**Background**

A hire company lends therapy machines to clinics and to patients at home. It runs the fleet itself and pays for the repairs. It needs a machine for continuous passive motion of the elbow: a free-standing device that rolls up beside the patient's chair, slowly bends and straightens the elbow, and turns the forearm. It will buy 150 a year.

**Goals**

- Range, set by the human joint: elbow from 5° past straight to 140° bent; forearm 90° each way from thumb up. Speed up to 3.3°/s on both.
- Hold 9 kg on the forearm support. Turn the forearm with 5 N m.
- Stay in position when power fails. The patient can stop the machine at any time, and a helper can free the arm without power.
- Serve either arm, changed over by the hirer's staff.
- Fit forearms of 320 to 410 mm from elbow to palm. Elbow height adjusts by at least 300 mm, from 800 mm or lower.
- The arm unit pitches 25° down and 10° up, and turns 25° each way, to suit the patient's posture.
- The support follows the forearm freely over at least 40 mm, so that it does not drag on the skin.
- Surfaces that touch the patient can be disinfected or renewed.

**Constraints**

- Base within a 700 mm circle; mass 22 kg at most.
- Stands on a 5° slope (IEC 60601-1) at every setting, with a 2.5 kg forearm and with the full 9 kg.
- 230 V mains, 65 W, with the hirer's detachable IEC 60320 C13 cords.
- Drives and leads can be exchanged with workshop hand tools.
- A middle-priced product. Processes and suppliers are open.

The designer's answer:

**What the arm asks of the elbow**

The worst elbow load is 9 kg with the support at its longest. The weight then acts 283 mm from the elbow: 88 N × 0.283 m = 25 N m. The machine's own forearm adds about 15 N m by estimate, so the drive must give 40 N m, at only 3.3°/s. A counterweight at 150 mm would need 17 kg to balance the 25 N m, most of the mass allowance. The motor has to carry it.

**Where the two axes go**

The forearm could turn inside a ring. With the cuff 101 mm wide over its ears, that ring needs a larger bore still, and a freshly operated arm would have to be threaded through it. I put the forearm drive beyond the hand instead, so the arm is laid in from above. The price is about 1.5 kg up to 537 mm from the elbow, or 8 N m.

The elbow drive sits 97 mm to one side. A crank drops to a bar 116 mm below the axis, which runs forward beside the arm. The crank is 10 mm S355, because 50 N m twists its 19 × 10 strip: 50,000 / 464 mm³ = 108 MPa in shear, against about 205.

**Drives that hold without power**

A 32 mm planetary gearmotor gives 4.5 N m, ten times too little, and a larger planetary would also need a brake. A single-start worm on a 34-tooth bronze wheel solves both:

- Speed: 20 rpm / 34 = 3.5°/s.
- Elbow: 3.8 N m × 34 × 40% = 52 N m, rated at 50.
- Forearm: 0.6 N m × 34 × 40% = 8 N m, rated at 5 with a 7.5 peak.
- Holding: the lead angle is 4.8°. An efficiency of 40% implies a friction angle of about 7°, so the worm locks.

At 50 N m the tooth force is 50 / 0.0255 = 1,960 N. It goes into two angular contact bearings, set by a ring nut. A sliding hexagon keeps this thrust out of the gearmotor. The worm is case-hardened 16MnCr5 and the shaft 42CrMo4, in a milled aluminium case packed with grease for life. Both drives share case, lid, worm, wheel, shaft and front cover, which keeps the hirer's spares few. A cam on each output trips a limit switch 3° past each end of the range.

**One machine for left and right**

Two mirrored forearms would double the stock. Instead, a link 99 mm long joins the crank's bar to the forearm's pivot, which lies under the forearm axis. For the other arm the link swings over by 204° and the forearm rolls back by as much.

One M6 socket screw clamps both joints. Tightened to 2.5 N m, it pulls 2.5 / (0.2 × 0.006) = 2.1 kN, 1,040 N on each hub, and friction at an 11 mm radius would hold only 0.2 × 1,040 × 0.011 = 2.3 N m per face, against about 12 N m from the weight and up to 7.5 more from the forearm drive. So each hub has 30 face teeth, giving steps of 12°; 204° is 17 steps. The teeth push back with 19.5 / 0.011 × tan 30° = 1,020 N before friction, and a hand knob would give each hub only about 600. The screw's pull bends the front link: 1,040 N × 50 mm / 191 mm³ = 270 MPa, against 460 at yield. A plain key could bend it for good, so staff use a torque key. The block on the forearm drive's output turns half round, so the same switches serve. Rest and controller move across the cross bar.

**A forearm that lengthens**

A round telescope would leave the forearm's torque to friction. I nest a 27 × 12 mm flat-oval tube in one of 30 × 15, which holds the torque by form. At full length 105 mm stays inside the outer tube and its end clamp. The outer wall is only 1.2 mm, so it stands on two welded pads; about 14 N m over 390 mm³ gives 36 MPa in bending. The splint rides on a miniature rail with 46.5 mm of free travel.

**Head and column**

The head tilts on 90 face teeth, in steps of 4°, and swivels on an index pin, in steps of 15°. A 25 × 50 post slides in a 35 × 65 column over 375 mm, with holes every 15 mm. A 90 N gas spring balances the roughly 9.5 kg above it, so staff lift almost nothing.

**Standing on a 700 mm circle**

With castors trailing inward, the wheels stand 284 mm out. Four legs would put the tipping edge at 201 mm; five give about 230. One leg points under the forearm, the column stands 36 mm behind the centre, and the two rear legs hold 1.15 kg of steel each. Upward tilt stops at 15°, because a fully bent arm would otherwise tip the stand backward.

This suits a patient's forearm, but not 9 kg at every setting. Raised, swivelled and tilted fully down, with a telescope of 460 mm, the centre of mass would lie about 205 mm out by estimate. Standing 5° there would take a base nearly 800 mm across. So the legs use the full 700 mm, and the telescope stops at 410 mm. That draws 9 kg of load and about 2.8 kg of forearm in by 50 mm, out of some 29 kg in all: 11.8 × 50 / 29 = 20 mm. The centre of mass then lies about 185 mm out and 690 mm up, and (230 − 185) / 690 is the slope of 3.7°. Ballast in the rear legs has to make up the rest; how much must be worked out for every setting, within 22 kg.

**Current, stop key and leads**

A 24 V, 65 W medical supply and the motor board hang under the hub's top. Current limits are set for each patient, and a watchdog sets them to zero if the processor hangs. The patient's latching stop key opens two lines: one enables the bridges, the other holds the relay that feeds them. Hub and cover are each earthed.

The lead up the column is 940 mm long for ends that part to 870 mm. The forearm's lead has 525 mm for 435. Both are finished harnesses, laid into open notches that small gates then shut.

**Making 150 sets a year**

No piece earns a mould at this volume. Base and most brackets are laser-cut and bent or welded steel, tubes are sawn, and loaded head and drive pieces are milled or turned. Drive covers, collar, controller shells and splint shell are printed in PA12, which also gives the notches for the leads. The splint shell is sealed with two-part polyurethane paint; its foam liners peel off and are renewed for each patient. Gearmotors, wheels, bearings, rail, gas spring, supply and castors are bought.

**Building and repairing it**

The base is welded and coated, then gets its electronics, column and post. Each drive is built with its rear open, mounted, plugged in and closed. The telescope goes on between the two drives; splint and controller come last.

For repair, six screws open the hub. The elbow drive comes off with the head, once its retaining screws are out. The forearm drive's frame is reamed together with its bracket and the two stay a pair, so a new gear case goes into the old frame.

**Check against the brief**

- Ranges: met, −5 to 140° and 90° each way.
- Speed: met, 3.5°/s at the motor's rated 20 rpm.
- Holding 9 kg: met by the drive, 40 of 50 N m, but missed by the forearm tubes. By estimate the tilt plate's fillet stays under 340 MPa, and the weld's toe on the outer tube comes near 230 MPa in S235 at peak forearm torque, close to yield. Both must be tested. So must the link's face teeth, which push back with 1,020 N before friction against the screw's 1,040 N on each hub. That is too close: a stronger front link, which bears a harder pull of the screw, has to be worked out first. IEC 60601-1 asks at least 2.5 times against breaking under a patient's weight. S355 would give the tilt plate only 470 / 340 = 1.4, so it is 42CrMo4, quenched and tempered to at least 1,000 MPa, 1,000 / 340 = 2.9. The outer tube reaches only 360 / 230 = 1.6 and the inner one 470 / 290 = 1.6, so both need heavier sections, still to be worked out. At the elbow the tubes may add the 88 N × 0.05 m = 4.4 N m that the telescope's stop at 410 mm saves, and no more. The crank only just reaches 2.5, with 0.58 × 470 / 108 in shear, and must be checked with its bending.
- Forearm torque: 5 N m met by the drive. The slotted inner tube sees about 290 MPa at the 7.5 N m peak by estimate; its heavier section must lower that, and is then to be tested.
- Position without power: to be tested under vibration. Stop key: met. Freeing the arm: met, by opening the straps; there is no hand release.
- Either arm: met. The controller's post needs a hex key, and the link a torque key.
- Forearm length: met, 290 to 410 mm. Height: met, 375 mm of travel from 721 mm, or 736 mm with the head tilted fully up.
- Pitch and turn: met, about 30° down, 15° up and 30° each way. Free travel: met, 46.5 mm.
- Hygiene: met by the peel-off liners, but missed by the controller: the patient holds its printed shells, which still have to be painted like the splint's. The sealed shell, the riveted straps and the glued pad and strap of the arm rest are to be tested with disinfectants.
- Base: met, just under 700 mm with castors turned outward. Mass: estimates run from 17.6 to 20.1 kg, under 22, but without heavier tubes and added ballast; to be weighed with them.
- 5° slope with 2.5 kg: a base of 610 mm would stand about 5.1° at the worst setting by estimate, a thin margin, which the full 700 mm widens by 36 mm at the tipping edge; to be tested.
- 5° slope with 9 kg: missed. About 3.7° at the worst forward setting by estimate, so this load must be forbidden at every setting until the rear legs hold enough ballast.
- Mains: met; the motor board is fused at 1.5 A, so 36 W. Cord: met, by a C14 inlet.
- Hand-tool repair: met for gear cases and leads; a new forearm frame needs reaming.
- Price: not costed; quotes for 150 sets a year have to settle it.

One more point stays open: hexagon and tang together have about 1.5° of play, felt when the elbow's load reverses. A closer or clamped fit for both must be found before release, to spare a freshly operated arm the jolt.

**A stand that can still tip**

The model that follows does not yet have the added ballast, the heavier forearm tubes, the stronger front link, the closer fit of hexagon and tang and the paint on the controller's shells. All hold up its release, the first three because the stand can tip and the arm can drop.

design.py (build123d, millimetres) builds the pieces and their assembly, and ends with product, the parts list, where each made piece names the folder of its shop programs. Its other words: bodies: what moves as one, the first standing still; joins: how the copies of a body hold; joints: a tree, each at 0 in the pose drawn; stops: copies that meet at the end of a range; couples: gears, screws, belts and cables; followers: pushed along until they touch; springs: their two ends; cables: drawn only; order: each copy with the way it comes from, and how far; show: about six seconds of the product at work; carries: the load of its use; yearly: how many are made in a year; spec: the ratings, loads, sizes and flows of such a product; drives: what moves each axis; tools: tool points with their payload; tolerances: datums, sizes and fits that matter, by piece. Part 1 of 4:

FILE: design.py
"""Continuous passive motion machine for the elbow, on a five-leg stand."""

import functools
import math

from build123d import *


# Base
LEG_ANGLES = [180, 252, 324, 36, 108]
HUB_TOP, HUB_BOTTOM, HUB_REACH, HUB_HALF = 102, 54, 107, 40
BASE_T, BASE_BEND, RELIEF = 2.5, 2, 1.2
LEG_LENGTH, LEG_SLOPE, LEG_ROOT, LEG_TIP, LEG_DROP = 239, 5.7, 39, 19, 1
LEG_DEPTH, LEG_TIP_DEPTH = 35, 25
CASTOR_REACH, CASTOR_HEIGHT, CASTOR_TRAIL, WHEEL_D = 303, 61, 19, 50
CASTOR_TURNS = [-50, 205, 40, 10, -20]
BOTTOM_T, FLOOR_T, FLOOR_GAP, FLOOR_RING, FLOOR_WINDOW_X, FOOT_SEAT = 1.5, 12, 0.1, 6, 12, 5.5
COVER_SCREWS = [(97, 36), (101.5, 72), (101.5, 144)]  # radius and angle, on both sides
WEIGHT_T, WEIGHT_ENDS, WEIGHT_ANGLES = 20, (4, 132), (324, 36)
FLOOR_Z = HUB_BOTTOM + BOTTOM_T
HUB_UNDER = HUB_TOP - BASE_T
INLET_X, INLET_CUT = 88, (27.5, 47.5)  # IEC 60320 C14 with fuse and switch
SOCKETS = [(-89, 24), (-89, -20)]
RATING_PLATE, RATING_PLATE_X = (42, 86, 0.6), -28
EARTH_AT, PLATE_EARTH_AT = (68, 28), (-14, 74)
SUPPLY_AT, SUPPLY_HOLES = (-27, -51), (64, 44)
MOTOR_BOARD_AT, MOTOR_BOARD, MOTOR_BOARD_HOLES = (-33, 18), (86, 80), (76, 70)
BOARD_T, BOARD_LIFT = 1.6, 8
SUPPLY_PLUG, DRIVE_PLUG, HAND_PLUG = (11, 33), (-35, 12), (-35, -15)  # on the motor board

# Column: both tubes are precision tube to EN 10305-5, their seams on the near side
COLUMN_X, COLUMN, COLUMN_TOP, TUBE_WALL = 36, (35, 65), 500, 2
POST, POST_LENGTH, POST_TOP = (25, 50), 466, 761
POST_WALL = 2.5
HEIGHT_RANGE, HEIGHT_STEP = (-225, 150), 15  # at its lowest the head leaves 30 mm for the fingers
FOOT_T, FOOT_BOLTS = 6, 36
BUSH_FLANGE, BUSH_LENGTH, BUSH_SCREW = 6, 43, (-20, 493)
SLIDER_H, SLIDER_FLOOR, SLIDER_PIN, SLIDER_PINS = 15, 3, 6, 28
INDEX_Z, INDEX_PIN, BOSS_T, PAD_D = 480, 6, 12, 12
PLUG_FLANGE, PLUG_LENGTH, PLUG_BOLTS, PLUG_SINK, PLUG_PIN = 5, 35, 20, 10, 16
GUIDE_PLAY, SEAM_R = 0.7, 8.5  # room for the tubes' tolerance and coat, and for their seams
ROCK_PLAY, POST_COAT = 0.1, 0.06  # along x, where the arm's moment reverses, both guides are milled to the measured tubes of each lot
GAS_TUBE, GAS_ROD, GAS_STROKE = (18, 425), 8, 380

# Head, measured from the tilt axis
TILT_Z, TILT = 799, 2.5
TILT_DOWN, TILT_UP = 30, 15  # further up, a fully bent arm would tip the stand backward
BARREL_R, BARREL_NEAR, BARREL_FAR = 19, -16, 18
TILT_BORE, TILT_HEAD, TILT_GAP, TILT_JOURNAL = 27, 12, 1.5, 16
TILT_TEETH, TILT_LIFT, TILT_STUD = (90, 14, 17), 1.8, 16  # count, inner and outer radius
TILT_CLOCK = TILT - 180 / TILT_TEETH[0]  # the block's teeth are turned so far, and go home just inside each stop
TILT_STOP_Y, TILT_STOP_Z, TILT_NOTCH = 14.5, 15, 9
PLATE_T, PLATE_PITCH, PLATE_TOP_SCREWS = 8, 10, (10.5, 27)
RIBS, RIB_PITCH, RIB_LENGTH, RIB_HEIGHT, RIB_GAP = 5, 2.4, 30, 1.5, 0.6  # between tilt plate and spindle
FLANGE_Z, COLLAR_Z, INDEX_PLATE_Z, CROSS_Z, CYLINDER_Z, CYLINDER_TOP = 21, 34, 62, 68, 82, 139
HEAD_R, SPINDLE_D, SPINDLE_NECK, SPINDLE_TOP, SPINDLE_GROOVE = 27.5, 20, 32, 126, 106
INDEX_R, SWIVEL_LIMIT, SWIVEL_STEP, SWIVEL_STOP_R, DOWEL_R, DOWEL_SLIP = 37, 30, 15, 21, 13, 4.02
SWIVEL_STOP = SWIVEL_LIMIT + 1.5  # past the last setting, so that the pin drops in there
INDEX_SLOT, INDEX_DEPTH, INDEX_LEAD = (5.5, 4.1), 6, 0.4  # length along the radius and width
INDEX_BORE, DOWEL_NOTCH = 20.3, (4.06, 15.5)  # the notch: its width, and its reach from the axis
HEAD_BOLTS, CROSS_W, CROSS_END = 18, 24, 14
COLLAR_BOOTS, BOOT_DROP, BOOT_WALL, BOOT_NECK, GATE_EDGE = (208, 160), 12.5, 4, 8, 1.2
ELBOW_X, ELBOW_Z, ARM_Y, HOLDER_Y = -93, 143, 97, -130
REST_Z, REST_POST_LENGTH, REST_LENGTH, REST_T, PAD_T = 90, 77, 90, 2, 6
ARM_STRAP_X, ARM_STRAP_W = -29, 30
HOLDER_YAW, HOLDER_SEAT, HOLDER_T, HOLDER_W, TRAY_SLOPE = -64, 8, 2, 70, 17
HOLDER_FOOT, HOLDER_WALL, TRAY_LENGTH, LIP_W = (8, 15), 60, 119, 52
HAND_L, HAND_W, HAND_H, HAND_SPLIT, HAND_WALL = 150, 74, 32, 14, 2.5
HAND_SCREWS, HAND_BOARD, HAND_BOARD_Z = (116, 48), (126, 58), 9
SCREEN, SCREEN_X, STOP_X = (100, 58), -3, 56
HAND_RECESS, HAND_GROOVES, GROOVE_PITCH = (-58, 52, 10.5, 3), 8, 14  # the recess: from, to, high, deep
CORD_PLUG, SCREEN_PLUG, STOP_PLUG = (-52, 0), (-2, -18), (38, 12)  # on the hand board

# Drive: z along the output, x along the tail, y toward the tail's side
BAND_R, BAND_T, TAIL_Y, TAIL_LENGTH = 56, 12, 28, 160
CUP_R, CUP_FACE, CUP_WALL, TAIL_HALF, TAIL_FACE, TAIL_STEP, TIP_FACE = 53.5, 30, 2, 25, 21.5, 141, 14
RIM_R, TIP_SCREW_X, FACE_SCREW_R, FACE_SCREW_ANGLES = 45.5, 150, 27, (133, 313)
MOUNT_X, MOUNT_DOWELS = (75, 111), (64, 102)
BOOT_ANGLES, RAIL_TOP = (308, 222), 18
MODULE, TEETH, WORM_R, WHEEL_W, WHEEL_TOP = 1.5, 34, 9, 12, 28  # worm 1.5 x 18 to DIN 3976
WHEEL_R, LEAD = MODULE * TEETH / 2, math.pi * MODULE
CENTRES = WHEEL_R + WORM_R
THROAT_R, WHEEL_HOLES = WORM_R + 1.25 * MODULE, (8, 16.5, 7)  # count, radius, diameter
WORM_TIP, WORM_ROOT, WORM_HALF, WORM_GAP, WORM_END, COUPLING = 10.5, 7.1, 10, 1.1, 32.5, (5, 7.5)
CASE_R, CASE_HALF, CASE_BACK, CASE_FRONT, CASE_TOP, CASE_REACH = 32.5, 16, -23, 35.5, 47, 50
WHEEL_ROOM, WORM_ROOM, NUT_BOSS_Y, NUT_BOSS_HALF = 58, 22, 50.3, 9
LUG_R, LUG_ANGLES, LUG_T, WIRE_R = 43, (160, 245, 333), 5, 47
TIGHT, WORM_JOURNALS = 0.02, (7.008, 10.01)  # bearing seats, N7; journals, m5
SEAT_Z, LID_R, LID_SPIGOT, LID_DEPTH, LID_T, LID_SCREW_R, LID_ANGLES = 7, 37.5, 60, 4.5, 3, 33.5, (20, 140, 260)
LID_TOP = CASE_HALF + LID_T
FAR_BEARING_X, NEAR_BEARING_X, NUT_THREAD, NUT_NOSE, NUT_BORE = -20, 21, 28, 2, 19
ANVIL_D, DISC_D, DISC_T, DISC_SINK = 12, 14, 1.2, 1.5  # behind the far bearing: the way for the press's anvil, and the disc that shuts it
MOTOR_X, MOTOR_D, MOTOR_PCD, MOTOR_EARS, MOTOR_LENGTHS = 39.5, 32, 26, (7, 18.3), (98, 76)
SHAFT_D, SHAFT_SHOULDER, WHEEL_HEX = 17, 31.5, 17.5
TANG, TANG_LENGTH = (11, 12), 7.7  # oblong, so that it goes in two ways only
HEX_PLAY, TANG_PLAY = 0.08, 0.06  # across the flats
CAM_Z, CAM_T, CAM_BASE, CAM_LOBE, CAM_NOSE = 20, 7, 10.5, 13.2, 3
SWITCH_R, SWITCH_ASIDE, SWITCH_ANGLES = 27, 3, (206, 350)
LEVER_SWING, LEVERS_PRESSED = 10.5, (4.3, 0, 0, 6.4)  # degrees, to their stops and as the cams stand; they switch at 7.5
PALM_DOWN = -90  # the wrist's output, from the middle of its range, where the thumb is up
SENSOR_R, SENSOR_SCREW_R, SENSOR_ANGLES, SENSOR_LIFT = 30.5, 26.5, (0, 180, 270), 3
SENSOR_Z = -CASE_HALF - SENSOR_LIFT
LEAD_PLUGS, MOTOR_PLUG, SWITCH_PLUGS = ((21, 56), (22, 126)), (21, -28), ((17, 163), (17, 8))  # radius and angle on the sensor board

# Limit switch: subminiature, 20 x 10, with a roller lever
SWITCH_HX = -8.6  # lever's hinge along x
SWITCH_HY = 7.6  # lever's hinge above the mounting holes
SWITCH_REACH = 16  # lever's length from its hinge
SWITCH_LIFT = 12.5  # lever's slope at rest
SWITCH_WIDE = 3.6  # lever width
SWITCH_ROLLER = 4.8  # roller diameter, 0 for a plain lever
SWITCH_RISE = 3.4  # roller's axis above the lever
SWITCH_L = 19.8  # case length
SWITCH_H = 10.2  # case height
SWITCH_T = 6.4  # case thickness
SWITCH_BELOW = 2.9  # mounting holes above the case's foot
SWITCH_PITCH = 9.5  # between the mounting holes
SWITCH_HOLE = 2.35  # mounting hole
SWITCH_PX = -2.5  # plunger from the middle, along x
SWITCH_PD = 2  # plunger diameter
SWITCH_TX = [-8, 0.8, 8]  # terminals along x
SWITCH_TERM_W = 3.2  # terminal width
SWITCH_TERM_L = 6.4  # terminal length
SWITCH_TERM_T = 0.5  # terminal thickness
SWITCH_EYE = 1.6  # hole in the terminal, 0 for none

# Forearm, measured from the elbow axis
DROP_T, DROP_BEND, DROP_X, DROP_STRIP, DROP_ARM, DROP_LEG = 10, 15, -57, (-33, -52), (-17.5, 2.5), (-9, 12)
BAR_Z, BAR_D, TIE_X = -116, 20, -135
LINK_X, LINK_GAP, LINK_T, LINK_R, LINK_DIP = -189, 17, 8, 13.5, 12
LINK_TEETH, TOOTH_FOOT, FRONT_LINK_T = (30, 9.5, 12.5), 1.3, 7.5  # count, inner and outer radius
LINK_JOURNALS, LINK_LIFT, LINK_STUD, LINK_SPRING = (17, 12), 3, 45, (1.4, 11, 5, 26)  # wire, outside, coils, free length
LINK_HALF, LINK_FRONT = LINK_GAP / 2 + LINK_T, LINK_GAP / 2 + TOOTH_FOOT + FRONT_LINK_T
SWING_STOP_R = 16.5  # the stop keeps the lead from winding up
TUBE_Y, TUBE_Z, LINK_HUB_D = 80, -88, 25
LINK_LENGTH, KNUCKLE_Z = ARM_Y / math.cos(math.radians(LINK_DIP)), BAR_Z - ARM_Y * math.tan(math.radians(LINK_DIP))
OUTER_TUBE, OUTER_ENDS, INNER_TUBE, INNER_ENDS = (30, 15, 1.2), (-290, -78), (27, 12, 2.5), (-484, -134)
BLOCK, BLOCK_STUDS, ARM_ANGLE_LIMIT = (64, 25, 14.5), 54, 15
BLOCK_LUG, BLOCK_SLIT, ANGLE_SCREW_Y = (26, 16.5), 3, 10.5
STUD_PAD, STUD_PAD_R, STUD_PAD_PROUD, BEAD_ROOM = (18, 20, 3), 5, 0.5, 1.5  # the pads stand proud of their pockets, so that the block clears the tube
BLOCK_TOP, STUD_PAD_SINK = TUBE_Z - OUTER_TUBE[1] / 2 - STUD_PAD_PROUD, STUD_PAD[2] - STUD_PAD_PROUD
CLAMP_ENDS, CLAMP_W, CLAMP_H, CLAMP_KNOB_X, CLAMP_SCREW_X = (-312, -268), 40, 23, -301, (-284, -275)
CLAMP_SCREW_HOLE = 4.2  # in the outer tube
CLAMP_SLIT, CLAMP_SEAM = (-291, 2, 8), 1.5  # the slit: x, width, depth
NUT_PIN = 7.5  # from the knob; it keeps the nut square
LENGTH_RANGE = (-47, 73)  # 290 to 410 mm from the elbow to the palm; even at 410, 9 kg can still tip the stand on a 5 degree slope
WRIST_X, WRIST_BRACKET_T = -464, 8
OUTPUT_BLOCK, OUTPUT_FLOOR, OUTPUT_HEEL = (26, 40, 14), 8.4, 15
CRADLE_T, CRADLE_W, CRADLE_BEND, CRADLE_Z, CRADLE_END, CRADLE_RANGE = 6, 30, 10, -51, -208, (-3, 12)
CRADLE_X = WRIST_X + SHAFT_SHOULDER + OUTPUT_FLOOR
RAIL_X, RAIL_LENGTH, RAIL_PITCH, RAIL_H, CARRIAGE_H, CARRIAGE_L, CARRIAGE_HOLES = -285, 150, 25, 8, 13, 45.4, 20  # MGN12H
RAIL_HOLES = [RAIL_X + RAIL_PITCH * (k - 2.5) for k in range(6)]
RAIL_SEAT, STOP_SLEEVES = 3.5, (8, 5)  # the taller stop meets the carrier, and leaves the fingers 28 mm to the lever
CARRIER_Z, CARRIER_T, CARRIER_W, RISER_T, RISER_X, RISER_L, RISER_PITCH = CRADLE_Z + CARRIAGE_H, 4, 27, 4, -323, 24, 12
SPINE_Z = CARRIER_Z + CARRIER_T + RISER_T
SHELL_Z, SHELL_T, SHELL_CORNER, SHELL_TOP = SPINE_Z + CARRIER_T, 3, 18, 41
SHELL_HALF, CUFF_HALF, FLARE, LINER_T, EAR = 39, 48, (-250, -215), 3, 2.5  # 66 clear at the wrist, 84 in the cuff
SHELL_SCREWS = (-302, -236, -168)
WEB_T, LOOP_WIRE, LOOP_PITCH, RIVET_DROP, FOLD_R = 1.5, 3, 11, 10, 1.6
STRAPS = [(-341, 20, -1, 27, 7.8), (-269, 30, -9, 38, 18), (-194, 30, 8, SHELL_TOP, 18)]  # x, width, loop's lower bar, crown, rivet pitch
STRAP_HALVES, STRAP_CORNERS = [half + EAR for half in (SHELL_HALF, SHELL_HALF, CUFF_HALF)], (15, 18, 12)

PITCH = {2: 0.4, 3: 0.5, 4: 0.7, 5: 0.8, 6: 1, 8: 1.25, 10: 1.5, NUT_THREAD: 1}
UP = (Align.CENTER, Align.CENTER, Align.MIN)
DOWN = (Align.CENTER, Align.CENTER, Align.MAX)
X, Y, Z = Vector(1, 0, 0), Vector(0, 1, 0), Vector(0, 0, 1)


def tan(angle):
    return math.tan(math.radians(angle))


def polar(r, angle, z=0):
    return Vector(r * math.cos(math.radians(angle)), r * math.sin(math.radians(angle)), z)


def at(point, out=Z, x=None):
    """A place whose z points out of the work."""
    return Location(Plane(point, x_dir=x, z_dir=out))


def grid(pitch, centre=(0, 0), z=0):
    return [Vector(centre[0] + i * pitch[0] / 2, centre[1] + j * pitch[1] / 2, z) for i in (-1, 1) for j in (-1, 1)]


def drill(d, depth, lead=0):
    """A hole down from each place, with its lead-in chamfer."""
    Cylinder(d / 2, depth, align=DOWN, mode=Mode.SUBTRACT)
    if lead:
        Cone(d / 2, d / 2 + lead, lead, align=DOWN, mode=Mode.SUBTRACT)


def tap(d, depth, pitches=3):
    """A blind thread, its core hole so many pitches deeper."""
    drill(d, depth)
    drill(d - PITCH[d], depth + pitches * PITCH[d])


def countersink(d, depth):
    """Clearance and seat for an ISO 10642 screw."""
    clear = {3: 3.4, 4: 4.5, 5: 5.5, 6: 6.6}[d]
    drill(clear, depth, (2.24 * d - clear) / 2)


def outline(points, plane=Plane.XY):
    """A closed sketch through points (x, y) or (x, y, corner radius)."""
    with BuildSketch(plane) as sketch:
        Polygon(*[p[:2] for p in points], align=None)
        for p in points:
            if len(p) > 2:
                fillet(sketch.vertices().sort_by_distance((p[0], p[1], 0))[0], p[2])
    return sketch.sketch


def turned(*points, mode=Mode.ADD):
    """A section (radius, z), revolved about z."""
    revolve(outline(points, Plane.XZ), Axis.Z, mode=mode)


def hexagon(across, z, height, mode=Mode.ADD):
    with BuildSketch(Plane.XY.offset(z)) as sketch:
        RegularPolygon(across / 2, 6, major_radius=False)
    extrude(sketch.sketch, height, mode=mode)


def run(start, heading, t, moves):
    """Follows a strip of thickness t along its right-hand face: a move is a length, or (angle to the left, inside radius)."""
    p, stations = Vector(*start), []
    for move in moves:
        stations.append((p, heading, move))
        if isinstance(move, tuple):
            reach = move[1] + t if move[0] > 0 else -move[1]
            p, heading = p + polar(reach, heading + 90) - polar(reach, heading + move[0] + 90), heading + move[0]
        else:
            p = p + polar(move, heading)
    return [*stations, (p, heading, None)]


def strip(plane, start, heading, t, moves):
    """The section of a bent strip."""
    stations = run(start, heading, t, moves)
    with BuildSketch(plane) as sketch:
        with BuildLine():
            for (p, a, move), (q, b, _) in zip(stations, stations[1:]):
                for side in (0, t):
                    ends = p + polar(side, a + 90), q + polar(side, b + 90)
                    TangentArc(*ends, tangent=polar(1, a)) if isinstance(move, tuple) else Line(*ends)
            for p, a, _ in (stations[0], stations[-1]):
                Line(p, p + polar(t, a + 90))
        make_face()
    return sketch.sketch


def flange(p, q, t, r, wall, ends=(RELIEF, RELIEF)):
    """A wall bent down along the edge p to q of a sheet whose top is z = 0 and which lies left of that edge. wall: its outline (along, down); ends: how far the bend stops short."""
    along, length = (q - p).normalized(), (q - p).length
    out = along.cross(Z)
    extrude(strip(Plane(p + along * ends[0], x_dir=out, z_dir=-along), (0, -t), 0, t, [(-90, r)]), length - sum(ends), dir=along)
    side = Plane(p + out * r, x_dir=along, z_dir=out)
    extrude(outline([(ends[0], -r - t), *[(s, -d, *rest) for s, d, *rest in wall], (length - ends[1], -r - t)], side), t, dir=out)


def arc_slot(r, middle, half, width, plane):
    with BuildSketch(plane) as sketch:
        SlotArc(Edge.make_circle(r, start_angle=middle - half, end_angle=middle + half), width)
    return sketch.sketch


def tooth_slope(count):
    """How the ridges of face teeth rise, and their roots fall, from the centre outward."""
    return tan(90 / count) / tan(30)


@functools.cache
def face_teeth(count, inner, outer, foot):
    """A ring of sharp 60 degree teeth about z = 0, a root on x. Two such rings pull each other home, and seat without play."""
    slope, start = tooth_slope(count), inner - 1
    high = 3 * slope * outer
    section = outline([(0, -slope * start), (high * tan(30), high - slope * start), (-high * tan(30), high - slope * start)], Plane.YZ.offset(start))
    groove = Solid.extrude(section.face(), Vector(1, 0, -slope) * (outer + 1 - start))
    with BuildPart() as ring:
        turned((inner, -foot), (outer, -foot), (outer, slope * outer + 0.1), (inner, slope * outer + 0.1))
        with PolarLocations(0, count):
            add(groove, mode=Mode.SUBTRACT)
    return ring.part


# ---------------------------------------------------------------- base and column

def hub_corners(inset):
    half = HUB_HALF - inset * tan(18)
    return [polar(HUB_REACH - inset, a) + polar(side * half, a + 90) for a in LEG_ANGLES for side in (-1, 1)]


def base_top(corners, relieved):
    with BuildSketch() as top:
        add(outline([(c.X, c.Y) for c in corners]))
        with Locations(*relieved):
            Circle(RELIEF, mode=Mode.SUBTRACT)
    extrude(top.sketch, -BASE_T)


def make_hub():
    edge = BASE_T + BASE_BEND
    corners, depth = hub_corners(edge), HUB_TOP - HUB_BOTTOM
    with BuildPart() as hub:
        base_top(corners, corners)
        for p, q in zip(corners, corners[1:] + corners[:1]):
            flange(p, q, BASE_T, BASE_BEND, [(-0.5, edge), (-0.5, depth), ((q - p).length + 0.5, depth), ((q - p).length + 0.5, edge)])
        with BuildSketch():
            with Locations((COLUMN_X, 0)):
                Rectangle(COLUMN[0] + 0.6, COLUMN[1] + 0.6)
            with Locations(*grid(COLUMN, (COLUMN_X, 0))):
                Circle(1.5)  # corner reliefs
            with Locations((INLET_X, 0)):
                RectangleRounded(*INLET_CUT, 1)
            with Locations(*SOCKETS):
                Circle(6.1)  # M12 panel socket
        extrude(amount=-BASE_T, mode=Mode.SUBTRACT)
    return hub.part


def make_leg():
    edge = BASE_T + BASE_BEND
    length, root, tip = LEG_LENGTH - edge, LEG_ROOT - edge, LEG_TIP - edge
    corners = [Vector(0, -root), Vector(length, -tip), Vector(length, tip), Vector(0, root)]
    side = (corners[1] - corners[0]).length
    # the walls rise over the castor's swing
    wall = [((LEG_DEPTH - edge) * tan(LEG_SLOPE), LEG_DEPTH), (155, LEG_DEPTH, 3), (170, 25.5, 14), (222, 19.5, 12), (side + 1.6, LEG_TIP_DEPTH), (side + 1.6, edge)]
    with BuildPart() as leg:
        base_top(corners, corners[1:3])
        flange(corners[0], corners[1], BASE_T, BASE_BEND, wall, (0, RELIEF))
        flange(corners[2], corners[3], BASE_T, BASE_BEND, [(side - s, *rest) for s, *rest in wall[::-1]], (RELIEF, 0))
        flange(corners[1], corners[2], BASE_T, BASE_BEND, [(-3.8, edge), (-3.8, LEG_TIP_DEPTH), (2 * tip + 3.8, LEG_TIP_DEPTH), (2 * tip + 3.8, edge)])
    return leg.part


LEG_PLACE = Pos(HUB_REACH + 0.3, 0, HUB_TOP - LEG_DROP) * Rot(0, LEG_SLOPE, 0)
BOSS_D = 20
BOSS_LENGTH = HUB_TOP - LEG_DROP - (CASTOR_REACH - LEG_PLACE.position.X) * tan(LEG_SLOPE) - BASE_T * math.hypot(1, tan(LEG_SLOPE)) - CASTOR_HEIGHT


def make_castor_boss():
    with BuildPart() as boss:
        Cylinder(BOSS_D / 2, 2 * BOSS_LENGTH, align=UP)
        split(bisect_by=Plane((0, 0, BOSS_LENGTH), z_dir=(tan(LEG_SLOPE), 0, 1)), keep=Keep.BOTTOM)
        with Locations(at((0, 0, 0), -Z)):
            drill(10, 2 * BOSS_LENGTH)  # M10 castor stem
    return boss.part


def make_leg_weight():
    """Welded into the two legs that point away from the forearm, where its mass steadies the stand most."""
    edge = BASE_T + BASE_BEND
    side = [(x, LEG_ROOT - edge - x * (LEG_ROOT - LEG_TIP) / (LEG_LENGTH - edge), 3) for x in WEIGHT_ENDS]
    with BuildPart() as weight:
        extrude(outline([*[(x, -y, r) for x, y, r in side], *side[::-1]]), WEIGHT_T, dir=-Z)
    return weight.part


def make_rating_plate():
    with BuildPart() as plate:
        with BuildSketch():
            RectangleRounded(*RATING_PLATE[:2], 2)
        extrude(amount=RATING_PLATE[2])
    return plate.part


BOARD_POINTS = grid(SUPPLY_HOLES, SUPPLY_AT) + grid(MOTOR_BOARD_HOLES, MOTOR_BOARD_AT)
FOOT_POINTS = [Vector(COLUMN_X, side * FOOT_BOLTS / 2) for side in (-1, 1)]
COVER_POINTS = [polar(r, side * a) for r, a in COVER_SCREWS for side in (-1, 1)]


def make_hub_floor():
    """Welded to all ten walls, it ties the legs together and carries the column. Boards and inlet are reached through its windows."""
    with BuildSketch() as windows:
        add(outline([(c.X, c.Y) for c in hub_corners(BASE_T + FLOOR_GAP + FLOOR_RING)]))
        with Locations((FLOOR_WINDOW_X, 0)):
            Rectangle(HUB_REACH, 3 * HUB_REACH, align=(Align.MIN, Align.CENTER), mode=Mode.SUBTRACT)
        with Locations(*COVER_POINTS):
            Circle(5.5, mode=Mode.SUBTRACT)
        add(outline([(62, -28, 5), (100, -28, 5), (100, 28, 5), (88, 38, 5), (62, 38, 5)]))
    with BuildPart() as floor:
        extrude(outline([(c.X, c.Y, 3) for c in hub_corners(BASE_T + FLOOR_GAP)]), FLOOR_T, dir=Z)
        extrude(windows.sketch, FLOOR_T, dir=Z, mode=Mode.SUBTRACT)
        with BuildSketch(Plane.XY.offset(FOOT_SEAT)):  # the column stands in this pocket
            with Locations((COLUMN_X, 0)):
                RectangleRounded(COLUMN[0] + 3, COLUMN[1] + 3, 5.5)
        extrude(amount=FLOOR_T, mode=Mode.SUBTRACT)
        with Locations(*[at(p, -Z) for p in FOOT_POINTS]):
            countersink(6, FLOOR_T)
        with Locations(*[at(p, -Z) for p in COVER_POINTS]):
            drill(4, FLOOR_T)
        with Locations(at((COLUMN_X, 0, 0), -Z)):
            drill(16, FLOOR_T)  # room for the gas spring's nut and its spanner
    return floor.part


def make_bottom_plate():
    """The service cover: it carries nothing but its earth lead."""
    with BuildPart() as plate:
        with BuildSketch():
            add(outline([(c.X, c.Y, 5) for c in hub_corners(BASE_T + 0.5)]))
            with Locations(*COVER_POINTS):
                Circle(2.25, mode=Mode.SUBTRACT)
        extrude(amount=BOTTOM_T)
    return plate.part


def rectangular_tube(size, wall, length):
    with BuildSketch() as section:
        RectangleRounded(*size, 2 * wall)
        RectangleRounded(size[0] - 2 * wall, size[1] - 2 * wall, wall, mode=Mode.SUBTRACT)
    extrude(section.sketch, length)


BORE = (COLUMN[0] - 2 * TUBE_WALL, COLUMN[1] - 2 * TUBE_WALL)
COLUMN_Z = FLOOR_Z + FOOT_SEAT + FOOT_T


def tube_spigot(bore, corner, play):
    """What goes into a tube's bore, with so much play along x and a groove for its seam."""
    RectangleRounded(bore[0] - play, bore[1] - GUIDE_PLAY, corner)
    with Locations((0, (GUIDE_PLAY - bore[1]) / 2 + 1 - SEAM_R)):
        Circle(SEAM_R, mode=Mode.SUBTRACT)


def make_column():
    with BuildPart() as column:
        rectangular_tube(COLUMN, TUBE_WALL, COLUMN_TOP - COLUMN_Z)
        with Locations(at((0, COLUMN[1] / 2, INDEX_Z - COLUMN_Z), Y)):
            drill(12.5, TUBE_WALL)
        with Locations(*[at((s * COLUMN[0] / 2, BUSH_SCREW[0], BUSH_SCREW[1] - COLUMN_Z), X * s) for s in (-1, 1)]):
            drill(3, TUBE_WALL)
    return column.part


def make_column_foot():
    with BuildPart() as foot:
        with BuildSketch():
            RectangleRounded(COLUMN[0] - 1, COLUMN[1] - 1, 3.5)
            with GridLocations(0, FOOT_BOLTS, 1, 2):
                Circle(3, mode=Mode.SUBTRACT)
            Circle(3.1, mode=Mode.SUBTRACT)  # the gas spring's rod
        extrude(amount=FOOT_T)
    return foot.part


def make_lock_boss():
    with BuildPart() as boss:
        Cylinder(12, BOSS_T, align=UP)
        Hole(6)  # M12 x 1.5
    return boss.part


def make_guide_bush():
    """Pushed tight into the column; the post slides in it."""
    with BuildSketch() as spigot:
        tube_spigot(BORE, 2.5, 0)
    with BuildPart() as bush:
        with BuildSketch():
            RectangleRounded(*COLUMN, 2 * TUBE_WALL)
        extrude(amount=BUSH_FLANGE)
        extrude(spigot.sketch, -BUSH_LENGTH)
        with BuildSketch():
            RectangleRounded(POST[0] + 2 * POST_COAT + ROCK_PLAY, POST[1] + GUIDE_PLAY, 4.1)
        extrude(amount=BUSH_LENGTH, both=True, mode=Mode.SUBTRACT)
        with Locations(at((0, BORE[1] / 2, INDEX_Z - COLUMN_TOP), Y)):
            drill(PAD_D + 0.3, 7)
        with Locations(*[at((s * BORE[0] / 2, BUSH_SCREW[0], BUSH_SCREW[1] - COLUMN_TOP), X * s) for s in (-1, 1)]):
            drill(3.2, 4)
    return bush.part


def make_pressure_pad():
    """The height knob's sleeve presses it on the post; its pin passes through."""
    with BuildPart() as pad:
        Cylinder(PAD_D / 2, 5, align=UP)
        chamfer(pad.edges().filter_by(GeomType.CIRCLE), 0.4)
        Hole(INDEX_PIN / 2 + 0.25)
    return pad.part


POST_Z = POST_TOP - POST_LENGTH


def make_post():
    with BuildPart() as post:
        rectangular_tube(POST, POST_WALL, POST_LENGTH)
        steps = range(HEIGHT_RANGE[0], HEIGHT_RANGE[1] + 1, HEIGHT_STEP)
        with Locations(*[at((0, POST[1] / 2, INDEX_Z - POST_Z - step), Y) for step in steps]):
            drill(INDEX_PIN + 0.3, POST_WALL, 0.3)
        with Locations(*[at((POST[0] / 2, y, z), X) for y, z in ((-SLIDER_PINS / 2, SLIDER_PIN), (SLIDER_PINS / 2, SLIDER_PIN), (0, POST_LENGTH - PLUG_PIN))]):
            drill(5.1, POST[0])
    return post.part


def make_post_slider():
    """Pushed tight onto the post; it slides in the column."""
    with BuildSketch(Plane.XY.offset(-SLIDER_FLOOR)) as spigot:
        tube_spigot(BORE, 2.5, ROCK_PLAY)
    with BuildPart() as slider:
        extrude(spigot.sketch, SLIDER_H)
        with BuildSketch():
            RectangleRounded(POST[0] + 2 * POST_COAT, POST[1] + GUIDE_PLAY, 4.1)
        extrude(amount=SLIDER_H, mode=Mode.SUBTRACT)
        with GridLocations(0, FOOT_BOLTS, 1, 2):
            drill(8, SLIDER_FLOOR)  # clears the column's bolts and lets the air pass
        drill(GAS_TUBE[0] + 1, SLIDER_FLOOR)
        with Locations(*[at((BORE[0] / 2, s * SLIDER_PINS / 2, SLIDER_PIN), X) for s in (-1, 1)]):
            drill(5, BORE[0])
    return slider.part


def make_post_plug():
    """Bonded into the post with epoxy, and pinned."""
    with BuildSketch() as spigot:
        tube_spigot([side - 2 * POST_WALL for side in POST], POST_WALL + 0.5, GUIDE_PLAY)
    with BuildPart() as plug:
        with BuildSketch():
            RectangleRounded(32, 54, 3)
        extrude(amount=PLUG_FLANGE)
        extrude(spigot.sketch, -PLUG_LENGTH)
        with Locations(*[at((0, s * PLUG_BOLTS / 2, -PLUG_LENGTH), -Z) for s in (-1, 1)]):
            drill(6.6, PLUG_FLANGE + PLUG_LENGTH)
            drill(10.5, PLUG_SINK)
        with Locations(at((0, 0, -PLUG_LENGTH), -Z)):
            tap(6, 11)  # the gas spring's tube
        with Locations(at((POST[0] / 2, 0, -PLUG_PIN), X)):
            drill(5, POST[0])
    return plug.part


# ---------------------------------------------------------------- head

TILT_FOOT = POST_TOP + PLUG_FLANGE - TILT_Z
BARREL_L = BARREL_FAR - BARREL_NEAR


def make_tilt_block():
    """z runs along the tilt axis from the near face, y points down."""
    with BuildPart() as block:
        with BuildSketch() as side:
            Circle(BARREL_R)
            add(outline([(-11, 0), (11, 0), (11, 22, 5.5), (15, 27, 2), (15, -TILT_FOOT), (-15, -TILT_FOOT), (-15, 27, 2), (-11, 22, 5.5)]))
            fillet([v for v in side.vertices() if abs(Vector(v).length - BARREL_R) < 0.01 and v.Y > 10], 5.5)
        extrude(amount=BARREL_L)
        with Locations(at((0, 0, 0), -Z)):
            drill(TILT_BORE, TILT_HEAD + 1)
            drill(TILT_JOURNAL, BARREL_L)
        with Locations(at((0, 0, -TILT_GAP / 2), -Z, polar(1, TILT_CLOCK))):
            add(face_teeth(*TILT_TEETH, TILT_GAP / 2))
        with BuildSketch(Plane.XY.offset(BARREL_L)) as notch:  # the stop pin's swing
            half = (TILT_DOWN + TILT_UP) / 2
            apex = 3 / math.sin(math.radians(half))
            Polygon((0, apex), (-30 * tan(half), apex - 30), (30 * tan(half), apex - 30), align=None, rotation=TILT_UP - half)
            Circle(TILT_STOP_Z - 1.5, mode=Mode.SUBTRACT)
            fillet([v for v in notch.vertices() if v.Y > -BARREL_R], 2.1)
        extrude(amount=-TILT_NOTCH, mode=Mode.SUBTRACT)
        with Locations(*[at((0, -TILT_FOOT, s * PLUG_BOLTS / 2 - BARREL_NEAR), Y) for s in (-1, 1)]):
            tap(6, 11.5)
    return block.part


TILT_SHAFT_END = BARREL_L - 1


def make_tilt_shaft():
    """The lever pulls it through the block, and so draws the plate's teeth into the block's."""
    head, journal = TILT_BORE / 2 - 0.04, TILT_JOURNAL / 2 - 0.03
    with BuildPart() as shaft:
        turned((0, -TILT_GAP), (head, -TILT_GAP), (head, TILT_HEAD - 0.3), (head - 0.3, TILT_HEAD), (journal, TILT_HEAD), (journal, TILT_SHAFT_END - 0.5), (journal - 0.5, TILT_SHAFT_END), (0, TILT_SHAFT_END))
        with Locations((0, 0, TILT_SHAFT_END)):
            tap(8, 15.5)
        with Locations(*[at((0, k * PLATE_PITCH, -TILT_GAP), -Z) for k in (-1, 0, 1)]):
            tap(4, 9.1)
    return shaft.part


RIB_Z = (FLANGE_Z + COLLAR_Z) / 2
RIB_MIDDLE, RIB_ROOT = RIB_GAP + RIB_HEIGHT / 2, RIB_PITCH / 4 / tan(30)


def rib_lines(count):
    return [RIB_Z + (k - (count - 1) / 2) * RIB_PITCH for k in range(count)]


def rib_grooves(count, middle):
    """Straight 60 degree grooves. middle: a plane whose origin lies half way up the ribs, with x out of the work."""
    for z in rib_lines(count):
        extrude(outline([(-RIB_ROOT, z), (RIB_ROOT, z - RIB_PITCH / 2), (RIB_ROOT, z + RIB_PITCH / 2)], middle), RIB_LENGTH, both=True, mode=Mode.SUBTRACT)


def make_tilt_plate():
    """Its two upper screws draw its ribs into the spindle's grooves, which take the head's weight and moment without play."""
    x, z = PLATE_TOP_SCREWS
    with BuildPart() as plate:
        with BuildSketch() as side:
            Circle(17)
            add(outline([(-11, 0), (11, 0), (11, 17, 4), (18, 23, 5), (18, COLLAR_Z, 2), (-18, COLLAR_Z, 2), (-18, 23, 5), (-11, 17, 4)]))
            fillet([v for v in side.vertices() if abs(Vector(v).length - 17) < 0.01 and v.Y > 10], 3.2)
        extrude(amount=PLATE_T)
        with Locations((0, RIB_Z)):
            Box(RIB_LENGTH, RIBS * RIB_PITCH, RIB_GAP + RIB_HEIGHT, align=DOWN)
        rib_grooves(RIBS + 1, Plane((0, 0, -RIB_MIDDLE), x_dir=-Z, z_dir=X))
        with Locations(*[(0, k * PLATE_PITCH, PLATE_T) for k in (-1, 0, 1)]):
            countersink(4, PLATE_T)
        with Locations((-x, z, PLATE_T), (x, z, PLATE_T)):
            countersink(5, PLATE_T + RIB_GAP + RIB_HEIGHT)
        with Locations(at((0, 0, -TILT_GAP / 2), -Z, X)):
            add(face_teeth(*TILT_TEETH, TILT_GAP / 2))  # they carry the head's moment, in steps of 4 degrees
    return plate.part


PLATE_Y = BARREL_NEAR - TILT_GAP
SPINDLE_FLAT = PLATE_Y + RIB_GAP


def make_spindle():
    r = SPINDLE_D / 2 - 0.025  # running fit
    with BuildPart() as spindle:
        turned((0, FLANGE_Z), (22.5, FLANGE_Z), (23, FLANGE_Z + 0.5), (23, COLLAR_Z), (SPINDLE_NECK / 2, COLLAR_Z), (SPINDLE_NECK / 2, INDEX_PLATE_Z - 0.5),
               (SPINDLE_NECK / 2 - 0.5, INDEX_PLATE_Z), (r, INDEX_PLATE_Z), (r, SPINDLE_GROOVE - 2.6), (8, SPINDLE_GROOVE - 2.6),
               (8, SPINDLE_GROOVE + 2.6), (r, SPINDLE_GROOVE + 2.6), (r, SPINDLE_TOP - 1), (r - 1, SPINDLE_TOP), (0, SPINDLE_TOP))
        split(bisect_by=Plane((0, SPINDLE_FLAT, 0), z_dir=Y))
        rib_grooves(RIBS, Plane((0, PLATE_Y + RIB_MIDDLE, 0), x_dir=-Y, z_dir=-X))
        with Locations(*[at((s * PLATE_TOP_SCREWS[0], SPINDLE_FLAT, PLATE_TOP_SCREWS[1]), -Y) for s in (-1, 1)]):
            tap(5, 13)
        with Locations(*[(s * DOWEL_R, 0, INDEX_PLATE_Z) for s in (-1, 1)]):
            drill(4, 6.5)
        with Locations(at((0, TILT_STOP_Y, FLANGE_Z), -Z)):
            drill(6, TILT_STOP_Z + 16 - FLANGE_Z)
    return spindle.part


def gate_section(play):
    half = BOOT_NECK / 2 - play
    edge = [(half, 0), (half + GATE_EDGE, -BOOT_WALL / 2), (half, -BOOT_WALL)]
    return outline([*edge, *[(-y, z) for y, z in edge[::-1]]], Plane.YZ)


def boot_seat(place):
    """A flat pad through a curved wall. Its notch is open to the rim, along x, so that a finished lead is laid in with its boot."""
    notch = Solid.extrude(gate_section(0).face(), X * (BOOT_DROP + 1))
    with Locations(place):
        Cylinder(6.5, BOOT_WALL, align=DOWN)
        Box(BOOT_DROP, 13, BOOT_WALL, align=(Align.MIN, Align.CENTER, Align.MAX))
        drill(BOOT_NECK, BOOT_WALL + 1)
        add(notch, mode=Mode.SUBTRACT)


def make_lead_gate():
    """It slides into a notch behind the boot, and shuts it flush."""
    with BuildPart() as gate:
        extrude(gate_section(0.2), BOOT_DROP - 0.1, dir=X)
        split(bisect_by=Plane.YZ.offset(2.5))
        drill(BOOT_NECK, BOOT_WALL)
    return gate.part


COLLAR_SEATS = [at(polar(HEAD_R, a, INDEX_PLATE_Z - BOOT_DROP), polar(1, a), Z) for a in COLLAR_BOOTS]
SPLICE_SIZE, SPLICE_SEAT = (4, 12, 16), Rot(0, 0, sum(COLLAR_BOOTS) / 2) * Pos(18.5, 0, COLLAR_Z + 2.5)


def make_collar():
    inside, r = SPINDLE_NECK / 2 + 0.2, HEAD_R - 0.5
    with BuildPart() as collar:
        turned((inside, COLLAR_Z), (r - 0.5, COLLAR_Z), (r, COLLAR_Z + 0.5), (r, INDEX_PLATE_Z), (r - 2.5, INDEX_PLATE_Z), (r - 2.5, COLLAR_Z + 2.5), (inside, COLLAR_Z + 2.5))
        with Locations((0, SWIVEL_STOP_R, INDEX_PLATE_Z)):
            Cylinder(4.5, INDEX_PLATE_Z - COLLAR_Z, align=DOWN)
            drill(4.3, 7)
        with Locations(SPLICE_SEAT):  # the connector stands in this pocket
            Box(SPLICE_SIZE[0], SPLICE_SIZE[1] + 4, 7, align=UP)
            with Locations((2.5, 0)):
                Box(SPLICE_SIZE[0], SPLICE_SIZE[1] + 4, 7, align=UP)
            Box(SPLICE_SIZE[0] + 0.4, SPLICE_SIZE[1] + 0.4, 7, align=UP, mode=Mode.SUBTRACT)
        for place in COLLAR_SEATS:
            boot_seat(place)
    return collar.part


def index_blank():
    with BuildPart() as plate:
        with BuildSketch():
            Circle(HEAD_R)
            SlotCenterPoint((INDEX_R / 2, 0), (INDEX_R, 0), 16)
        extrude(amount=CROSS_Z - INDEX_PLATE_Z)
        for point, d in (((0, 0), INDEX_BORE), ((INDEX_R, 0), 8), ((-DOWEL_R, 0), DOWEL_SLIP), ((0, SWIVEL_STOP_R), 4)):
            with Locations((*point, CROSS_Z - INDEX_PLATE_Z)):
                drill(d, CROSS_Z - INDEX_PLATE_Z)
    return plate.part


def make_index_plate():
    """One dowel places it and the other, in a notch, keeps it from turning. With the head off it lifts away from the collar."""
    width, reach = DOWEL_NOTCH
    with BuildPart() as plate:
        add(index_blank())
        Box(reach, width, CROSS_Z - INDEX_PLATE_Z, align=(Align.MIN, Align.CENTER, Align.MIN), mode=Mode.SUBTRACT)
    return plate.part


CROSS_T = CYLINDER_Z - CROSS_Z


def make_cross_bar():
    with BuildPart() as bar:
        with BuildSketch() as plan:
            Circle(INDEX_R + 6)
            Polygon((0, 0), (60, -60 * tan(SWIVEL_LIMIT + 10)), (60, 60 * tan(SWIVEL_LIMIT + 10)), align=None, mode=Mode.INTERSECT)
            Circle(HEAD_R)
            with Locations((0, (ARM_Y + HOLDER_Y) / 2)):
                Rectangle(CROSS_W, ARM_Y - HOLDER_Y + 2 * CROSS_END)
            fillet(plan.vertices(), 4.5)
        extrude(amount=CROSS_T)
        with Locations((0, 0, CROSS_T)):
            drill(SPINDLE_D + 0.4, CROSS_T)
        with Locations(*[(0, y, CROSS_T) for y in (ARM_Y, -ARM_Y, HOLDER_Y)]):  # the second takes the rest for the other arm
            drill(12.1, CROSS_T, 0.5)
        with Locations(*[at((s * HEAD_BOLTS, 0, 0), -Z) for s in (-1, 1)]):
            drill(5.5, CROSS_T)
            drill(9.5, 5.5)
        with BuildSketch():  # the index pin bears on their flanks only, wherever the bar sits on its bolts
            with PolarLocations(INDEX_R, 2 * SWIVEL_LIMIT // SWIVEL_STEP + 1, -SWIVEL_LIMIT, 2 * SWIVEL_LIMIT, endpoint=True):
                SlotOverall(*INDEX_SLOT)
        extrude(amount=INDEX_DEPTH, mode=Mode.SUBTRACT)
        chamfer(bar.edges(Select.LAST).group_by(Axis.Z)[0], INDEX_LEAD)
        extrude(arc_slot(SWIVEL_STOP_R, 90, SWIVEL_STOP - 0.5, 4.4, Plane.XY), 5.5, dir=Z, mode=Mode.SUBTRACT)
        with Locations(at((0, ARM_Y + CROSS_END, CROSS_T / 2), Y)):
            drill(5, CROSS_END)
        with Locations(*[at((CROSS_W / 2, y, CROSS_T / 2), X) for y in (-ARM_Y, HOLDER_Y)]):
            drill(5, CROSS_W / 2)
    return bar.part


def make_head_cylinder():
    bore, top = SPINDLE_D / 2, CYLINDER_TOP - CYLINDER_Z
    depth = SPINDLE_TOP + 1 - CYLINDER_Z
    with BuildPart() as cylinder:
        turned((bore + 0.5, 0), (HEAD_R - 0.5, 0), (HEAD_R, 0.5), (HEAD_R, top - 1), (HEAD_R - 1, top), (4, top), (4, depth), (bore, depth), (bore, 0.5))
        with Locations((-HEAD_BOLTS, 0, top), (HEAD_BOLTS, 0, top)):
            drill(5.5, top)
        with Locations(at((0, HEAD_R, SPINDLE_GROOVE - CYLINDER_Z), Y)):
            drill(5, HEAD_R)
    return cylinder.part


def make_head_spacer():
    with BuildPart() as spacer:
        Cylinder(BAND_T / 2, ELBOW_Z - CYLINDER_TOP, align=UP)
        Hole(2.75)
    return spacer.part


def trough(t, lift):
    """The arm rest's section, lift above its underside."""
    bend = (50, 48 - t - lift)
    half = run((10, lift), 0, t, [bend, 3])[-1][0]
    return strip(Plane.YZ, (-half.X, half.Y), -bend[0], t, [3, bend, 20, bend, 3])


def make_arm_rest():
    with BuildPart() as rest:
        extrude(trough(REST_T, 0), REST_LENGTH / 2, both=True)
    return rest.part


def make_rest_pad():
    with BuildPart() as pad:
        extrude(trough(PAD_T, REST_T), REST_LENGTH / 2 + 2, both=True)
    return pad.part


def make_arm_strap():
    """It passes under the rest and closes on itself over the upper arm, which it holds down while the elbow is bent."""
    rise = [(50, 48), 3, (130, 45), 24]
    top = run((10, -WEB_T), 0, WEB_T, rise)[-1][0]
    with BuildPart() as band:
        extrude(strip(Plane.YZ, (-top.X, top.Y), 180, WEB_T, [*rise[::-1], 20, *rise[:2], (130, 46), 24]), ARM_STRAP_W / 2, both=True)
    return band.part


def make_rest_post():
    with BuildPart() as post:
        Cylinder(6, REST_POST_LENGTH, align=DOWN)
        chamfer(post.edges().sort_by(Axis.Z)[0], 1)
    return post.part


def make_holder_post():
    with BuildPart() as post:
        turned((0, -24), (5.2, -24), (6, -23.2), (6, 0), (9.5, 0), (10, 0.5), (10, HOLDER_SEAT), (0, HOLDER_SEAT))
        with Locations((0, 0, HOLDER_SEAT)):
            tap(6, 12)
    return post.part

HOLDER_MOVES = [sum(HOLDER_FOOT), (-90, 2.5), HOLDER_WALL, (-90 - TRAY_SLOPE, 2.5), TRAY_LENGTH, (90, 2.5), HAND_H - 7, (50, 4), 9]
HOLDER_START = (HOLDER_FOOT[0], HOLDER_T)
TRAY_START = run(HOLDER_START, 180, HOLDER_T, HOLDER_MOVES)[4][0]
TRAY = Pos(TRAY_START.X, 0, TRAY_START.Y) * Rot(0, TRAY_SLOPE, 0) * Pos(0, 0, HOLDER_T)


def make_holder():
    tab_x, tab_w, reach = 58, 26, HAND_W / 2 + 0.5 - 2.5
    with BuildPart() as holder:
        extrude(strip(Plane.XZ, HOLDER_START, 180, HOLDER_T, HOLDER_MOVES), HOLDER_W / 2, both=True)
        for side in (-1, 1):
            plane = Plane(TRAY * Location(Plane((tab_x, 0, 0), x_dir=Y * side, z_dir=X * side)))
            extrude(strip(plane, (reach - 1, -HOLDER_T), 0, HOLDER_T, [1, (90, 2.5)]), tab_w / 2, both=True)
            humps = [(-tab_w / 2, 2.5), (-tab_w / 2, 12.5, 4), (-6, 12.5, 4), (0, 8.5, 6), (6, 12.5, 4), (tab_w / 2, 12.5, 4), (tab_w / 2, 2.5)]
            upright = Plane(TRAY * Location(Plane((tab_x, side * (reach + 2.5), 0), x_dir=-X * side, z_dir=Y * side)))
            extrude(outline(humps, upright), HOLDER_T, dir=upright.z_dir)
            taper = [(TRAY_LENGTH - 40, HOLDER_W / 2), (TRAY_LENGTH - 4, LIP_W / 2), (TRAY_LENGTH + 9, LIP_W / 2), (TRAY_LENGTH + 9, HOLDER_W), (TRAY_LENGTH - 40, HOLDER_W)]
            extrude(outline([(x, side * y) for x, y in taper], Plane(TRAY)), 2 * HAND_H, both=True, mode=Mode.SUBTRACT)
        notch = Plane(TRAY * Location(Plane((TRAY_LENGTH - 12, 0, 0), x_dir=Y, z_dir=X)))
        extrude(outline([(-13, 50), (-13, 22, 4), (0, 7, 7), (13, 22, 4), (13, 50)], notch), 20, dir=notch.z_dir, mode=Mode.SUBTRACT)
        with Locations((0, 0, HOLDER_T)):
            drill(6.6, HOLDER_T)
        with Locations(TRAY * Pos(15, 0, 0)):
            drill(14, HOLDER_T)  # lets the key reach the foot's screw
    return holder.part


@functools.cache
def hand_body(wall):
    """The controller's outer shape, or the room inside it."""
    x, y, low, high = HAND_L / 2 - wall, HAND_W / 2 - wall, wall, HAND_H - wall
    with BuildPart() as body:
        extrude(outline([(-x, low, 12 - wall), (x, low, 7 - wall), (x, high, 11 - wall), (-x, high, 15 - wall)], Plane.XZ), y, both=True)
        fillet([e for e in body.edges() if abs(abs(e.center().Y) - y) < 0.01], 5 - wall)
        start, end, top, deep = HAND_RECESS
        for side in (-1, 1):  # for the fingers
            recess = outline([(start - wall, -1), (start - wall, top + wall, 3 + wall), (end + wall, top + wall, 3 + wall), (end + wall, -1)], Plane.XZ.offset(side * (y - deep)))
            extrude(recess, deep + 1, dir=-Y * side, mode=Mode.SUBTRACT)
    return body.part


def hand_shell(side):
    """The lower (-1) or upper (1) half, with its four posts."""
    add(hand_body(0))
    add(hand_body(HAND_WALL), mode=Mode.SUBTRACT)
    with Locations(HAND_BOOT):
        Cylinder(6, BOOT_WALL, align=DOWN)
        drill(8, BOOT_WALL + 1)
    split(bisect_by=Plane.XY.offset(HAND_SPLIT), keep=Keep.TOP if side > 0 else Keep.BOTTOM)
    z = HAND_BOARD_Z + BOARD_T * (side > 0)
    with Locations(*[at(p, Z * -side) for p in grid(HAND_SCREWS, z=z)]):
        Cylinder(3.5 if side > 0 else 4.5, HAND_H - 1 - z if side > 0 else z - 1, align=DOWN)


HAND_BOOT = at((-HAND_L / 2, 0, HAND_SPLIT), -X)
HAND_SCREW_Z = 5


def make_hand_lower_shell():
    with BuildPart() as shell:
        hand_shell(-1)
        with Locations(*[at(p, -Z) for p in grid(HAND_SCREWS)]):
            drill(3.2, HAND_SPLIT)
            drill(6.2, HAND_SCREW_Z)
    return shell.part


def make_hand_upper_shell():
    with BuildPart() as shell:
        hand_shell(1)
        with Locations(*[at(p, -Z) for p in grid(HAND_SCREWS, z=HAND_BOARD_Z + BOARD_T)]):
            drill(2.3, 12)
        with Locations((SCREEN_X, 0, HAND_H)):
            Box(SCREEN[0] + 1, SCREEN[1] + 1, 1.2, align=DOWN, mode=Mode.SUBTRACT)
            Box(SCREEN[0] - 7, SCREEN[1] - 5, HAND_WALL + 1, align=DOWN, mode=Mode.SUBTRACT)
        with Locations((STOP_X, 0, HAND_H)):
            drill(12.2, HAND_WALL + 1)
        with Locations((SCREEN_X, 0, HAND_SPLIT)), GridLocations(GROOVE_PITCH, HAND_W, HAND_GROOVES, 2):
            Box(1.5, 1.6, HAND_H - HAND_SPLIT, align=UP, mode=Mode.SUBTRACT)  # grip grooves
    return shell.part


def board(size, holes, d):
    with BuildPart() as plate:
        with BuildSketch():
            RectangleRounded(*size, 3)
            with Locations(*grid(holes)):
                Circle(d / 2, mode=Mode.SUBTRACT)
        extrude(amount=BOARD_T)
    return plate.part


def make_motor_board():
    return board(MOTOR_BOARD, MOTOR_BOARD_HOLES, 3.2)


def make_hand_board():
    return board(HAND_BOARD, HAND_SCREWS, 3.2)


# ---------------------------------------------------------------- the two drives

HALF_BAND = BAND_T / 2
RIM_POINTS = [polar(RIM_R, a) for a in (0, 90, 180, 270)]
FRAME_RIM_POINTS, CASE_RIM_POINT = RIM_POINTS[:1] + RIM_POINTS[2:], RIM_POINTS[1]  # the screw over the worm goes into the gear case
TIP_POINT = Vector(TIP_SCREW_X, TAIL_Y)
TAIL_END = TAIL_LENGTH - TAIL_Y
# Each switch trails its lever after the cam's lobe, so the second lies on its back.
SWITCH_PLACES = [Rot(0, 0, a + 90) * Pos(-s * SWITCH_ASIDE, -SWITCH_R, LID_TOP) for a, s in zip(SWITCH_ANGLES, (1, -1))]
SWITCH_BODIES = [SWITCH_PLACES[0], SWITCH_PLACES[1] * Pos(0, 0, SWITCH_T) * Rot(0, 180, 0)]
SWITCH_HINGE = Pos(SWITCH_HX, SWITCH_HY, SWITCH_T / 2)
SWITCH_SCREWS = [p * Pos(s * SWITCH_PITCH / 2, 0, 0) for p in SWITCH_PLACES for s in (-1, 1)]
BOOT_SEATS = [at(polar(CUP_R, a, -HALF_BAND - BOOT_DROP), polar(1, a), Z) for a in BOOT_ANGLES]


def drive_frame(neck, dowels):
    """The rail under the motor carries the whole drive. neck: the radius where it leaves the band."""
    with BuildSketch() as window:  # for gear case and motor
        add(outline([(CASE_BACK - 0.5, 0), (0, 0), (0, BAND_R), (CASE_BACK - 0.5, BAND_R)]))
        Circle(CASE_REACH + 0.5, mode=Mode.INTERSECT)
        fillet(window.vertices().sort_by_distance((CASE_BACK, CASE_TOP, 0))[0], 2.5)
        add(outline([(0, 0), (MOTOR_X + 1, 0), (MOTOR_X + 1, 12, 1), (MOTOR_X + 5, 12, 2.5), (MOTOR_X + 13, RAIL_TOP, 10), (TAIL_STEP - 2, RAIL_TOP, 2.5), (TAIL_STEP - 2, 51, 4), (12, 51), (0, CASE_REACH + 0.5)]))
        with Locations((LID_R - 4, 0)):
            Rectangle(10, 12, align=(Align.MIN, Align.CENTER), mode=Mode.SUBTRACT)
        Circle(LID_R + 0.1)
        fillet(window.vertices().sort_by_distance((MOTOR_X + 1, 6, 0))[0], 2.1)
    with BuildPart() as frame:
        with BuildSketch() as plan:
            Circle(BAND_R)
            add(outline([(0, 0), (TAIL_END, 0), (TAIL_END, BAND_R), (0, BAND_R)]))
            with Locations((TAIL_END, TAIL_Y)):
                Circle(TAIL_Y)
            fillet(plan.vertices().sort_by_distance((BAND_R, 0, 0))[0], neck)
        extrude(amount=HALF_BAND, both=True)
        chamfer([e for e in frame.edges() if abs(e.center().Z) > HALF_BAND - 0.01], 1)
        extrude(window.sketch, BAND_T, both=True, mode=Mode.SUBTRACT)
        for d, points in ((3, [*FRAME_RIM_POINTS, TIP_POINT]), (4, [polar(LUG_R, a) for a in LUG_ANGLES]), (6, [polar(WIRE_R, a) for a in SWITCH_ANGLES])):
            with Locations(*[p + Z * HALF_BAND for p in points]):
                drill(d, BAND_T)
        with Locations(*[at((x, 0, 0), -Y) for x in MOUNT_X]):
            tap(5, 12)
        for x in dowels:
            with Locations(at((x, 0, 0), -Y)):
                drill(5, 9)
    return frame.part


def make_drive_frame():
    return drive_frame(8, ())


def make_wrist_frame():
    return drive_frame(2, MOUNT_DOWELS)


def blend(radius):
    """Rounds a sketch's inside corners for the cutter."""
    offset(amount=radius)
    offset(amount=-radius)


NUT_X = NEAR_BEARING_X + 8
DISC_SEAT = at((CASE_BACK + DISC_SINK, CENTRES, 0), -X)
